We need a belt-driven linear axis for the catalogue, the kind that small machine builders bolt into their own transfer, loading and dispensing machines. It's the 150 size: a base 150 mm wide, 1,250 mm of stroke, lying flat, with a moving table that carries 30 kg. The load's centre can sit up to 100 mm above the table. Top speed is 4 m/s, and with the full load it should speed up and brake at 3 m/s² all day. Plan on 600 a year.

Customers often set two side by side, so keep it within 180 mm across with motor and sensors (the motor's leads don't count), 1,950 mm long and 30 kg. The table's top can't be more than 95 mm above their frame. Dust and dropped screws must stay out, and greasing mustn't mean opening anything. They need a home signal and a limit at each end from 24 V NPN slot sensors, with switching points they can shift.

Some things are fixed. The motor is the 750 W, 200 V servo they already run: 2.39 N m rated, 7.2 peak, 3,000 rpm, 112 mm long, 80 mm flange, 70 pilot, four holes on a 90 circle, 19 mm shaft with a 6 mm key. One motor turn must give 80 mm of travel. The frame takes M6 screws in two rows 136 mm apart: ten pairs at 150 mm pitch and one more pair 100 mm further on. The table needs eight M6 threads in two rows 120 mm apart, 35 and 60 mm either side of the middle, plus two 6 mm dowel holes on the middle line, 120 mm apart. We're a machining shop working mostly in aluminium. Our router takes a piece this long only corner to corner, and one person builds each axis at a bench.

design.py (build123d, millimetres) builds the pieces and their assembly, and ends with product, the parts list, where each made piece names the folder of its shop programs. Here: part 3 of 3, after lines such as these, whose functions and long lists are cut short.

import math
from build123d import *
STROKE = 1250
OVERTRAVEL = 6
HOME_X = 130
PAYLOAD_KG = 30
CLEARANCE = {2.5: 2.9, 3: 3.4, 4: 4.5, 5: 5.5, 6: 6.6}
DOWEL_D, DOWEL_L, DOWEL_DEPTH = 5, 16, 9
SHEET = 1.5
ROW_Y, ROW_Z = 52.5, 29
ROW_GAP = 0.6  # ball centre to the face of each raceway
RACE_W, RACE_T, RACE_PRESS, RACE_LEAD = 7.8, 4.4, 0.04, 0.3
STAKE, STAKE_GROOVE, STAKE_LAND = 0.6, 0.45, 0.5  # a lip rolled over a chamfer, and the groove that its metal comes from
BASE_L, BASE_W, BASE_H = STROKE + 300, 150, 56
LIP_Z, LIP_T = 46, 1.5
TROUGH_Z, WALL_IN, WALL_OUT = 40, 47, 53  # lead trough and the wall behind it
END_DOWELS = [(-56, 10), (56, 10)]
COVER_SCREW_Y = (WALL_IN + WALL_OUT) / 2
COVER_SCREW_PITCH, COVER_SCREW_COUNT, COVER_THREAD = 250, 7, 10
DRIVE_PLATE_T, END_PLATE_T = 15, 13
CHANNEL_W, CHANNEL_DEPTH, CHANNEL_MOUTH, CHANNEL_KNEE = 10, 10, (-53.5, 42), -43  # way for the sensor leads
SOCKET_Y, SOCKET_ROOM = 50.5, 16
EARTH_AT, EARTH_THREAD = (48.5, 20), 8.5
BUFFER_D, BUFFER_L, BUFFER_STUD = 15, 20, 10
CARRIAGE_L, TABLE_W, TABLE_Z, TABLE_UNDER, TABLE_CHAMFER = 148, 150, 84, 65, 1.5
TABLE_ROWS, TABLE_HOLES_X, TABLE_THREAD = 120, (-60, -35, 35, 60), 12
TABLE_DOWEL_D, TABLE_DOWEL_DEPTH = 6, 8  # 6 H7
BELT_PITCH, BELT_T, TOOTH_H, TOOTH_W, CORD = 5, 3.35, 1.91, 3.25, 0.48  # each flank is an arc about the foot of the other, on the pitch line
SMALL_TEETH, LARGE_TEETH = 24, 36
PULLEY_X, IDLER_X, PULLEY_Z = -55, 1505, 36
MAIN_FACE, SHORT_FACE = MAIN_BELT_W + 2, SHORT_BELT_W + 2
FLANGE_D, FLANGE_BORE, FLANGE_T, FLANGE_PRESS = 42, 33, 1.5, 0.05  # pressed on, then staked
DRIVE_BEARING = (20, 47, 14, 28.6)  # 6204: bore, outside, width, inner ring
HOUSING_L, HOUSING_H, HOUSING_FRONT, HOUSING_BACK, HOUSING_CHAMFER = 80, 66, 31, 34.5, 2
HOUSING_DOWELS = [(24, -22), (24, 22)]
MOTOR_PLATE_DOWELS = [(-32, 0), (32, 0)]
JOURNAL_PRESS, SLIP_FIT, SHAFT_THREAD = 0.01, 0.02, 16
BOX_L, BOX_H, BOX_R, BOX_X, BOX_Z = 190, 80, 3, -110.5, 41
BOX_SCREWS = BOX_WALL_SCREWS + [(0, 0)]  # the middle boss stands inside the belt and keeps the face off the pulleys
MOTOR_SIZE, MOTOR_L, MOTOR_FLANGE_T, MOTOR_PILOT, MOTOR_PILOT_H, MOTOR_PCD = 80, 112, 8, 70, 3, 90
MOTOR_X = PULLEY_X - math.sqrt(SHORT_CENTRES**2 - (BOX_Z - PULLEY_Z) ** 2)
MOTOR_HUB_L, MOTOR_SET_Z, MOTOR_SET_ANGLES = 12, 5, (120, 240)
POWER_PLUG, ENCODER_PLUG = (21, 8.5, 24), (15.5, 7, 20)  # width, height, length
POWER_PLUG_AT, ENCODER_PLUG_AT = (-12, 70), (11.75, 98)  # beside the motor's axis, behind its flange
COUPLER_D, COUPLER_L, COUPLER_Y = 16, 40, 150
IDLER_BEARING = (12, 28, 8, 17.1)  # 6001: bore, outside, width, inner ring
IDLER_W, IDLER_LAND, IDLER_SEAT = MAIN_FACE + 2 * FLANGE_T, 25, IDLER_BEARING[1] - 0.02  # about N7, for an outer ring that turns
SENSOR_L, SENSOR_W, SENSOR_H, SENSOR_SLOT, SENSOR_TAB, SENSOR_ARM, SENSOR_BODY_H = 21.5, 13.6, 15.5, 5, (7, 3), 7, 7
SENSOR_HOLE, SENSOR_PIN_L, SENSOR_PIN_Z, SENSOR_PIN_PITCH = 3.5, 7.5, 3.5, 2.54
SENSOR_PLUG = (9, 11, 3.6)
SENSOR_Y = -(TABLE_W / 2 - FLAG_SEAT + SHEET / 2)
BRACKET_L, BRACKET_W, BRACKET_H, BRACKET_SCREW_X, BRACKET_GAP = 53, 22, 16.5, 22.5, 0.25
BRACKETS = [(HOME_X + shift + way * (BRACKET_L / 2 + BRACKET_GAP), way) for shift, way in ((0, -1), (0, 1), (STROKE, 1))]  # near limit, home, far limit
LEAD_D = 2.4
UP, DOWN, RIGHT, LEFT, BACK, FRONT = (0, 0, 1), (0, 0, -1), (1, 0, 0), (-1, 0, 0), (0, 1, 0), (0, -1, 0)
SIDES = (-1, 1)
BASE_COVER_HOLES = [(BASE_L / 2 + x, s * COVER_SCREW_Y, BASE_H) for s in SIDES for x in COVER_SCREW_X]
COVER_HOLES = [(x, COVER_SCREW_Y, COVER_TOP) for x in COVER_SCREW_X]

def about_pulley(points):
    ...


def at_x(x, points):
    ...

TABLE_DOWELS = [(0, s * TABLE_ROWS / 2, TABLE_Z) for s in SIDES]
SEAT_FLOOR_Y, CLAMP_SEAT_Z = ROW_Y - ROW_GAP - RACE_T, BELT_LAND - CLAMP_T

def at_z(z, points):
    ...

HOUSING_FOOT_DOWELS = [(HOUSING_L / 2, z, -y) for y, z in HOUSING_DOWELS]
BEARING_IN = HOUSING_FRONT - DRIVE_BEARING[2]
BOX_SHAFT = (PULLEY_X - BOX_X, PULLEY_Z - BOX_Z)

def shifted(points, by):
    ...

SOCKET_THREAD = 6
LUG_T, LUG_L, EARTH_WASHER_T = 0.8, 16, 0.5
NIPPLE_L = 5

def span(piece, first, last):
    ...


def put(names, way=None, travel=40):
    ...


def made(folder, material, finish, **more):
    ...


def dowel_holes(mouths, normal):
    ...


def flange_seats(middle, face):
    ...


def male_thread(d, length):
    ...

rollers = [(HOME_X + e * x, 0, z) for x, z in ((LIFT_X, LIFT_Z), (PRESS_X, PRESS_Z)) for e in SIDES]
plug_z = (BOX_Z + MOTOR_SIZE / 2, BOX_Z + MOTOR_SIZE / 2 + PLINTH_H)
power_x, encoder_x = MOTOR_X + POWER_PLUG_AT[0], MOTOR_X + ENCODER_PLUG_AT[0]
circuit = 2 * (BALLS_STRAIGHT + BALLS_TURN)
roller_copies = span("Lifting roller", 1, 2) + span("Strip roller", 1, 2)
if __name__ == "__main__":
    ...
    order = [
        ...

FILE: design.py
        # The endless belt slips over the flangeless pulley while the motor is slid in; the motor is then drawn back and clamped
        {"put": ["Reduction belt-1"], "in_place": "wound"},
        {"group": "drive cover", "steps": [put("Drive cover-1"), put(span("Cover insert", 1, len(BOX_SCREWS)), BACK)]},
        put("@drive cover", FRONT), put(span("Drive cover screw", 1, len(BOX_SCREWS)), BACK, 130),
        # The sensor leads are laid in the trough and the drive plate's channel before that plate goes on; the order lists no leads
        put(["Power plug-1", "Encoder plug-1"], UP), put(["Power connector-1", "Encoder connector-1"], UP),
    ]

    # ------------------------------------------------------------ leads
    def way_point(x, y, z, direction):
        return ["frame", [x, y, z], list(direction)]

    def sensor_lead(n, lane_y, lane_z, channel_z):
        """From a sensor's plug round its bracket into the trough, through the drive plate's channel to the socket."""
        x, way = BRACKETS[n]
        z, turn = LIP_Z + SHEET + SENSOR_PIN_Z, (lane_y - SENSOR_Y) / 2
        plug, clear = x + way * (SENSOR_L + SENSOR_PLUG[0] - BRACKET_L / 2), x + way * (BRACKET_L / 2 + 1)
        points = [way_point(plug, SENSOR_Y, z, (way, 0, 0))]
        if way > 0:
            points += [way_point(clear, SENSOR_Y, z, RIGHT), way_point(clear + turn, SENSOR_Y + turn, z - 0.5, BACK), way_point(clear, lane_y, z - 1, LEFT)]
            points += [way_point(clear - 40, lane_y, lane_z, LEFT)]
        else:
            points += [way_point(clear, SENSOR_Y + turn, z - 0.5, (-0.6, 0.8, 0)), way_point(clear - 20, lane_y, z - 1, LEFT), way_point(clear - 50, lane_y, lane_z, LEFT)]
        points += [way_point(-1, lane_y, lane_z, LEFT), way_point(-8.5, CHANNEL_KNEE - 3, channel_z + 2, (0, 0.87, -0.5)),
                   way_point(-8.5, CHANNEL_KNEE + 8, channel_z, BACK), way_point(-6.5, SOCKET_Y - 3, channel_z, BACK)]
        return {"d": LEAD_D, "finish": "light grey plastic", "through": points}

    def motor_cable(d, x, at, plug, z):
        """From a plug on the motor, over its rear edge and down to the connector for the servo drive's cable."""
        rear = MOTOR_L - HOUSING_FRONT
        return {"d": d, "finish": "light grey plastic", "through": [
            way_point(x, at[1] - HOUSING_FRONT + plug[2] / 2, z, BACK), way_point(x, rear + 4, z, BACK),
            way_point(x, (rear + 4 + COUPLER_Y) / 2, (z + COUPLER_D / 2) / 2, DOWN), way_point(x, COUPLER_Y, COUPLER_D / 2, BACK)]}

    PLATE, PROFILE, STAINLESS, ACETAL = "aluminium 6061-T6", "aluminium 6063-T6", "stainless steel 304", "acetal (POM)"
    ANODISED, WHITE = "#f2f3f4 anodised aluminium", "white plastic"
    MOTOR = "AC servo motor 750 W 200 V, 2.39 N m rated, 7.2 N m peak, 3000 rpm, 80 flange, 23-bit absolute encoder"
    GENERAL = "ISO 2768-mK"
    LEAD_MM = SMALL_TEETH * BELT_PITCH * SMALL_TEETH / LARGE_TEETH
    THRUST = 2000 * math.pi / LEAD_MM  # newtons for each N m of the motor

    product = {
        "name": "Belt-driven linear axis, size 150, stroke 1250",
        "yearly": 600,
        "pieces": {
            "Base": made("base", PROFILE, ANODISED, set=True),
            "Base raceway": made("base_raceway", "bearing steel 100Cr6", "steel"),
            "Side cover": made("side_cover", PROFILE, ANODISED),
            "Strip clamp": made("strip_clamp", STAINLESS, "stainless steel"),
            "Drive plate": made("drive_plate", PLATE, ANODISED),
            "End plate": made("end_plate", PLATE, ANODISED),
            "Short post": made("short_post", PLATE, "aluminium"),
            "Long post": made("long_post", PLATE, "aluminium"),
            "Lead cover": made("lead_cover", STAINLESS, "stainless steel"),
            "Carriage": made("carriage", PROFILE, ANODISED, set=True),
            "Carriage raceway": made("carriage_raceway", "bearing steel 100Cr6", "steel"),
            "Return tube": made("return_tube", ACETAL, WHITE),
            "Ball retainer": made("ball_retainer", "stainless spring steel 301", "stainless steel"),
            "Turn guide": made("turn_guide", ACETAL, WHITE),
            "Return cap": made("return_cap", ACETAL, WHITE),
            "Wiper": made("wiper", "rubber NBR", "black rubber"),
            "Wiper plate": made("wiper_plate", STAINLESS, "stainless steel"),
            "Belt clamp": made("belt_clamp", PLATE, "aluminium"),
            "Belt clamp cover": made("belt_clamp_cover", PLATE, "aluminium"),
            "Lifting roller": made("lifting_roller", ACETAL, WHITE),
            "Strip roller": made("strip_roller", ACETAL, WHITE),
            "Roller pin": made("roller_pin", "stainless steel 303", "stainless steel"),
            "Carriage lid": made("carriage_lid", PROFILE, ANODISED),
            "Nose cap": made("nose_cap", "ABS", WHITE),
            "Sensor flag": made("sensor_flag", STAINLESS, "stainless steel"),
            "Sensor bracket": made("sensor_bracket", STAINLESS, "stainless steel"),
            "Drive housing": made("drive_housing", PLATE, ANODISED),
            "Bearing cover": made("bearing_cover", PLATE, ANODISED),
            "Drive shaft": made("drive_shaft", "steel C45", "blackened steel", set=True),
            "Pulley flange": made("pulley_flange", PLATE, "aluminium"),
            "Driven pulley": made("driven_pulley", PLATE, "aluminium"),
            "Pulley retainer": made("pulley_retainer", "alloy steel 42CrMo4", "blackened steel"),
            "Motor pulley": made("motor_pulley", PLATE, "aluminium", set=True),
            "Motor plate": made("motor_plate", PLATE, ANODISED),
            "Motor nut bar": made("motor_nut_bar", STAINLESS, "stainless steel"),
            "Drive cover": made("drive_cover", "ABS", WHITE),
            "Idler yoke": made("idler_yoke", PLATE, "aluminium"),
            "Idler pulley": made("idler_pulley", PLATE, "aluminium", set=True),
            "Idler axle": made("idler_axle", "steel C45", "steel"),
            "Idler spacer": made("idler_spacer", PLATE, "aluminium"),
            "Servo motor": {"bought": MOTOR, "material": "aluminium A380", "finish": "light grey paint", "grams": 2660},
            "Motor shaft": {"bought": MOTOR, "material": "steel C45", "finish": "steel", "grams": 140},
            "Power plug": {"bought": "servo motor power plug, 4 pins (U V W PE), 250 V 15 A, keyed", "material": "PBT-GF30 V0", "finish": WHITE, "grams": 12},
            "Encoder plug": {"bought": "servo motor encoder plug, 9 pins, keyed", "material": "PBT-GF30 V0", "finish": WHITE, "grams": 8},
            "Power connector": {"bought": "cable connector to the servo drive, 4 pins (U V W PE), 250 V 15 A, keyed", "material": "PBT-GF30 V0", "finish": "light grey plastic", "grams": 25},
            "Encoder connector": {"bought": "cable connector to the servo drive, encoder, 5 V, shielded, keyed", "material": "PBT-GF30 V0", "finish": "light grey plastic", "grams": 20},
            "Slot sensor": {"bought": "slot photoelectric sensor EE-SX674, NPN, 24 V 35 mA", "material": "PBT-GF30", "finish": WHITE, "grams": 3},
            "Sensor plug": {"bought": "plug EE-1001-1 for a slot sensor, 4 pins at 2.54 pitch, L bridged to +", "material": "PA6", "finish": "light grey plastic", "grams": 1},
            "Sensor socket": {"bought": "M12 A-coded panel connector, 5 pins, 60 V 4 A", "material": "brass C360", "finish": "nickel", "grams": 14, "threads": male_thread(12, SOCKET_THREAD)},
            "Earth washer": {"bought": "serrated lock washer DIN 6798 A M4", "material": "spring steel", "finish": "zinc steel"},
            "Earth lug": {"bought": "ring terminal M4, 1.5 mm2, for protective earth", "material": "copper", "finish": "tin", "grams": 1},

            "Main belt": {"bought": "toothed belt S5M, 5 mm pitch, 25 wide, 3240 long, polyurethane with steel cords", "material": "TPU", "finish": WHITE, "grams": 390},
            "Reduction belt": {"bought": "toothed belt S5M, 5 mm pitch, 15 wide, 370 long, glass cords", "material": "rubber CR", "finish": "black rubber", "grams": 22},
            "Dust strip": {"bought": "stainless cover strip 74 x 0.15, hard rolled and magnetic, cut to length and slotted", "material": "stainless spring steel 301", "finish": "stainless steel", "flexible": True, "grams": 138},
            "Magnetic strip": {"bought": "flexible ferrite magnet strip 4 x 1.5, cut to length", "material": "rubber", "finish": "black rubber", "grams": 34},
            "Buffer": {"bought": "solid polyurethane buffer 15 x 20, 90 Shore A, with M5 stud", "material": "TPU", "finish": "#d9a441 plastic", "grams": 7, "threads": male_thread(5, BUFFER_STUD)},
            "Grease nipple": {"bought": "flush funnel grease nipple M5, DIN 3405", "material": "brass C360", "finish": "brass", "threads": male_thread(5, NIPPLE_L)},
            "Wave washer": {"bought": "wave spring washer 41 x 46.5 x 0.5 for a 6204's outer ring, three waves, 4 high when free", "material": "spring steel", "finish": "blackened steel", "flexible": True},
            "Shaft key": {"bought": "parallel key DIN 6885 A 5x5x16", "material": "steel C45", "finish": "steel"},
            "Motor key": {"bought": "parallel key DIN 6885 A 6x6x22", "material": "steel C45", "finish": "steel"},
            **{name: {"bought": part} for part, names in {
                "BALL 4.5": ["Ball"],
                "BEARING 6204": ["Drive bearing inner ring", "Drive bearing outer ring"],
                "BEARING 6001": ["Idler bearing inner ring", "Idler bearing outer ring"],
                "ISO2338 5x16": ["Plate dowel", "Housing dowel", "Motor plate dowel"],
                "ISO4762 M3x10": ["Nose screw"],
                "ISO4762 M3x20": ["Return cap screw", "Drive cover screw"],
                "ISO4762 M4x8": ["Earth screw"],
                "ISO4762 M4x12": ["Bearing cover screw"],
                "ISO4762 M4x20": ["Belt clamp screw"],
                "ISO4762 M5x20": ["Post screw"],
                "ISO4762 M5x25": ["Motor screw"],
                "ISO4762 M5x40": ["Lock screw"],
                "ISO4762 M6x16": ["Pulley screw, thread lock"],
                "ISO4762 M6x20": ["Plate screw", "Housing screw", "Motor plate screw"],
                "ISO4762 M6x25": ["Tension screw"],
                "ISO7380 M2.5x6": ["Flag screw"],
                "ISO7380 M3x6": ["Lead cover screw", "Sensor screw", "Bracket screw"],
                "ISO10642 M3x10": ["Strip screw"],
                "ISO10642 M3x12": ["Lid screw"],
                "ISO10642 M3x16": ["Cover screw"],
                "ISO4026 M4x5": ["Pulley set screw"],
                "ISO4026 M5x6": ["Grease plug", "Axle set screw"],
                "ISO4032 M3": ["Slot nut"],
                "ISO7089 M5": ["Motor washer", "Lock washer"],
                "INSERT M3x6": ["Cover insert"],
            }.items() for name in names},
        },
        "bodies": {
            "frame": ["Base-1"],
            "carriage": ["Carriage-1", "Carriage lid-1", "Belt clamp cover-1", "Sensor flag-1", *[c for piece, count in (
                ("Carriage raceway", 2), ("Return tube", 2), ("Ball", 2 * circuit), ("Ball retainer", 2), ("Turn guide", 4), ("Return cap", 4), ("Wiper", 4), ("Wiper plate", 4), ("Return cap screw", 8),
                ("Grease nipple", 1), ("Grease plug", 1), ("Belt clamp", 1), ("Belt clamp screw", 8), ("Roller pin", 4), ("Lid screw", 4), ("Nose cap", 2), ("Nose screw", 4), ("Flag screw", 2),
            ) for c in span(piece, 1, count)]],
            "drive shaft": ["Drive shaft-1", "Shaft key-1", "Driven pulley-1", "Pulley retainer-1", "Pulley screw, thread lock-1", *span("Pulley flange", 1, 2), *span("Drive bearing inner ring", 1, 2)],
            "idler": ["Idler pulley-1", *span("Pulley flange", 3, 4), *span("Idler bearing outer ring", 1, 2)],
            "motor rotor": ["Motor shaft-1", "Motor key-1", "Motor pulley-1", *span("Pulley flange", 5, 6), *span("Pulley set screw", 1, 2)],
            **{f"roller {n}": [c] for n, c in enumerate(roller_copies, 1)},
        },
        "joins": [
            *[[f"{a}-{n}", b, "press"] for a, b, count in (
                ("Plate dowel", "Base-1", 4), ("Housing dowel", "Drive plate-1", 2), ("Motor plate dowel", "Drive housing-1", 2), ("Drive bearing inner ring", "Drive shaft-1", 2),
                ("Idler bearing outer ring", "Idler pulley-1", 2), ("Cover insert", "Drive cover-1", len(BOX_SCREWS)), ("Power plug", "Servo motor-1", 1), ("Encoder plug", "Servo motor-1", 1),
            ) for n in range(1, count + 1)],
            *[[("Drive shaft-1", "Idler pulley-1", "Motor pulley-1")[n // 2], f"Pulley flange-{n + 1}", "stake"] for n in range(6)],
            *[[f"{host}-1", f"{host} raceway-{n}", "stake"] for host in ("Base", "Carriage") for n in (1, 2)],
            *[[f"Magnetic strip-{n}", f"Side cover-{n}", "glue"] for n in (1, 2)],
            *[[f"Roller pin-{n + 2}", f"Nose cap-{n}", "snap"] for n in (1, 2)],  # holds the roller while the cap is off; in use the strip presses the pin up into its seat
            *[[f"Sensor plug-{n}", f"Slot sensor-{n}", "press"] for n in (1, 2, 3)],
        ],
        "joints": [
            {"name": "travel", "type": "slide", "on": "frame", "moves": "carriage", "at": [HOME_X, 0, ROW_Z], "axis": [1, 0, 0], "range": [-OVERTRAVEL, STROKE + OVERTRAVEL]},
            {"name": "drive shaft", "type": "hinge", "on": "frame", "moves": "drive shaft", "at": [PULLEY_X, 0, PULLEY_Z], "axis": [0, 1, 0]},
            {"name": "idler", "type": "hinge", "on": "frame", "moves": "idler", "at": [IDLER_X, 0, PULLEY_Z], "axis": [0, 1, 0]},
            {"name": "motor rotor", "type": "hinge", "on": "frame", "moves": "motor rotor", "at": [MOTOR_X, -HOUSING_FRONT, BOX_Z], "axis": [0, 1, 0]},
            *[{"name": f"roller {n}", "type": "hinge", "on": "carriage", "moves": f"roller {n}", "at": list(p), "axis": [0, 1, 0]} for n, p in enumerate(rollers, 1)],
        ],
        "stops": [{"joint": "travel", "at": -OVERTRAVEL, "between": ["Carriage-1", "Buffer-1"]}, {"joint": "travel", "at": STROKE + OVERTRAVEL, "between": ["Carriage-1", "Buffer-3"]}],
        "couples": [
            {"follows": "drive shaft", "drive": "travel", "ratio": 360 / (SMALL_TEETH * BELT_PITCH), "between": ["Drive shaft-1", "Belt clamp-1"], "belt": "Main belt-1"},
            {"follows": "idler", "drive": "drive shaft", "ratio": 1, "between": ["Idler pulley-1", "Drive shaft-1"], "belt": "Main belt-1"},
            {"follows": "motor rotor", "drive": "drive shaft", "ratio": LARGE_TEETH / SMALL_TEETH, "between": ["Motor pulley-1", "Driven pulley-1"], "belt": "Reduction belt-1"},
        ],
        "bends": [["Dust strip-1", c] for c in ["Carriage-1", *span("Nose cap", 1, 2), *roller_copies, *span("Roller pin", 1, 4), *span("Belt clamp screw", 1, 8)]],
        # Full speed and full payload don't go together: with 30 kg the rated thrust gives 4.5 m/s2, and a whole stroke peaks at 2.4 m/s.
        "drives": [{"joint": "travel", "by": ["Servo motor-1", "Motor shaft-1"], "rated": round(0.95 * 2.39 * THRUST), "peak": round(0.95 * 7.2 * THRUST), "speed": 3000 / 60 * LEAD_MM, "brake": False}],
        "tools": [{"on": "Carriage-1", "at": [HOME_X, 0, TABLE_Z], "payload_kg": PAYLOAD_KG}],
        "carries": [{"on": ["Carriage-1"], "newtons": 10 * PAYLOAD_KG}],
        # Supplies, all from the user's cabinet, which holds the fuses (10 A for the servo drive, 0.5 A for the sensors) and the stop circuit:
        #   stop button and guard: category 1 (SS1). The servo drive brakes at peak torque into its braking resistor (300 J a stop), and its
        #            two STO channels open 0.4 s later; 30 kg at 4 m/s stands after 0.25 s and 0.5 m
        #   mains failure or drive fault: the drive's dynamic brake, a relay that is closed without power, shorts the motor's windings
        #   ends of travel: the drive knows the place from the absolute encoder, and allows no more speed than it can brake in the stroke that is
        #            left; the limit sensors guard homing and jogging, at 0.25 m/s at most; the buffers bear 30 kg at 1.5 m/s in an emergency, and are renewed after it
        #   motor: 200 V three-phase from the servo drive, 4 A rated, 13 A peak; power connector, cable 4 x 0.75 mm2 (U V W PE), power plug
        #   encoder: 5 V 0.2 A and serial data from the servo drive; encoder connector, shielded cable of three pairs, encoder plug
        #   sensors: 24 V 0.1 A on pins 1 and 3 of the M12 socket; near limit, home and far limit on pins 2, 4 and 5 to the drive's inputs,
        #            each by its own lead 3 x 0.08 mm2; each plug bridges L to + (Light-ON), so a limit conducts while its beam is clear and opens on a broken lead
        #   earth: 1.5 mm2 from the lug on the drive plate to the PE pin of the power connector
        "cables": [
            motor_cable(6, power_x, POWER_PLUG_AT, POWER_PLUG, plug_z[0] + POWER_PLUG[1] / 2),
            motor_cable(5, encoder_x, ENCODER_PLUG_AT, ENCODER_PLUG, plug_z[1] + ENCODER_PLUG[1] / 2),
            sensor_lead(0, -55.7, TROUGH_Z + 3.7, PULLEY_Z + 2.7),
            sensor_lead(1, -54.4, TROUGH_Z + 1.4, PULLEY_Z - 2.7),
            sensor_lead(2, -57, TROUGH_Z + 1.4, PULLEY_Z),
            {"d": 3, "finish": "green plastic", "through": [
                way_point(-DRIVE_PLATE_T - EARTH_WASHER_T - 2.2, EARTH_AT[0] + LUG_L, EARTH_AT[1], BACK), way_point(-50, 100, COUPLER_D / 2, LEFT),
                way_point(power_x + 50, 115, 3, LEFT), way_point(power_x + 4, COUPLER_Y, 5, BACK)]},
        ],
        "order": order,
        "show": [{"move": {"travel": STROKE}, "seconds": 2}, {"move": {"travel": 400}, "seconds": 1.5}, {"move": {"travel": 800}, "seconds": 1}, {"move": {"travel": 0}, "seconds": 1.5}],
        "stands": False,
        "mounted": ["Base-1"],
        "tolerances": {
            "Base": {"general": GENERAL, "datums": [[BASE_L / 2, 0, 0], *[[DOWEL_DEPTH / 2, *p] for p in END_DOWELS]], "features": [
                *[{"at": [x, y, z - COVER_THREAD / 2], "d": 3, "position": 0.25} for x, y, z in BASE_COVER_HOLES],
                *[{"at": [BASE_L / 2, s * (ROW_Y + ROW_GAP + RACE_T), ROW_Z], "place": 0.06} for s in SIDES]]},  # within the tracks' grinding stock
            # The strips' width gives the press in their seats; the tracks' span and parallelism come from grinding them in place.
            **{f"{host} raceway": {"general": GENERAL, "datums": [[0, 0, -RACE_T]], "features": [{"at": [0, s * RACE_W / 2, -RACE_T / 2], "place": 0.005} for s in SIDES]} for host in ("Base", "Carriage")},
            "Side cover": {"general": GENERAL, "datums": [[COVER_SCREW_PITCH / 2, COVER_SCREW_Y, BASE_H]], "features": [
                {"at": [x, y, BASE_H + 2], "d": CLEARANCE[3], "position": 0.3} for x, y, _ in COVER_HOLES]},
            "Carriage": {"general": GENERAL, "datums": [[CARRIAGE_L / 3, TABLE_ROWS / 2, TABLE_Z], *[[x, y, z - TABLE_DOWEL_DEPTH / 2] for x, y, z in TABLE_DOWELS]], "features": [
                {"at": [CARRIAGE_L / 4, s * SEAT_FLOOR_Y, ROW_Z], "place": 0.02} for s in SIDES]},
            "Drive housing": {"general": GENERAL, "features": [
                {"at": [-DRIVE_BEARING[1] / 2, 0, 0], "size": "H7", "position": 0.03, "ra": 0.8},
                *dowel_holes(HOUSING_FOOT_DOWELS, RIGHT), *dowel_holes(at_z(HOUSING_FRONT, MOTOR_PLATE_DOWELS), UP)]},
            "Drive plate": {"general": GENERAL, "features": dowel_holes(at_x(-DRIVE_PLATE_T, about_pulley(HOUSING_DOWELS)), LEFT)},
            "Motor plate": {"general": GENERAL, "features": dowel_holes(at_z(0, shifted(MOTOR_PLATE_DOWELS, BOX_SHAFT)), DOWN)},
            "Drive shaft": {"general": GENERAL, "features": [
                {"at": [(DRIVE_BEARING[0] + JOURNAL_PRESS) / 2, 0, s * (BEARING_IN + HOUSING_FRONT) / 2], "size": "js5", "ra": 0.4} for s in SIDES
            ] + flange_seats(0, MAIN_FACE)},
            "Motor pulley": {"general": GENERAL, "features": flange_seats(MOTOR_HUB_L + SHORT_FACE / 2, SHORT_FACE)},
            "Pulley flange": {"general": GENERAL, "features": [{"at": [FLANGE_BORE / 2, 0, (FLANGE_T - STAKE) / 2], "size": "JS7"}]},
            "Idler pulley": {"general": GENERAL, "features": [
                {"at": [IDLER_SEAT / 2, 0, s * (IDLER_W - IDLER_BEARING[2]) / 2], "size": "JS7", "ra": 0.8} for s in SIDES
            ] + flange_seats(0, MAIN_FACE)},
        },
        "spec": {"size": [1768, None, 91], "grams": 25000, "volts": 200, "watts": 750},
    }
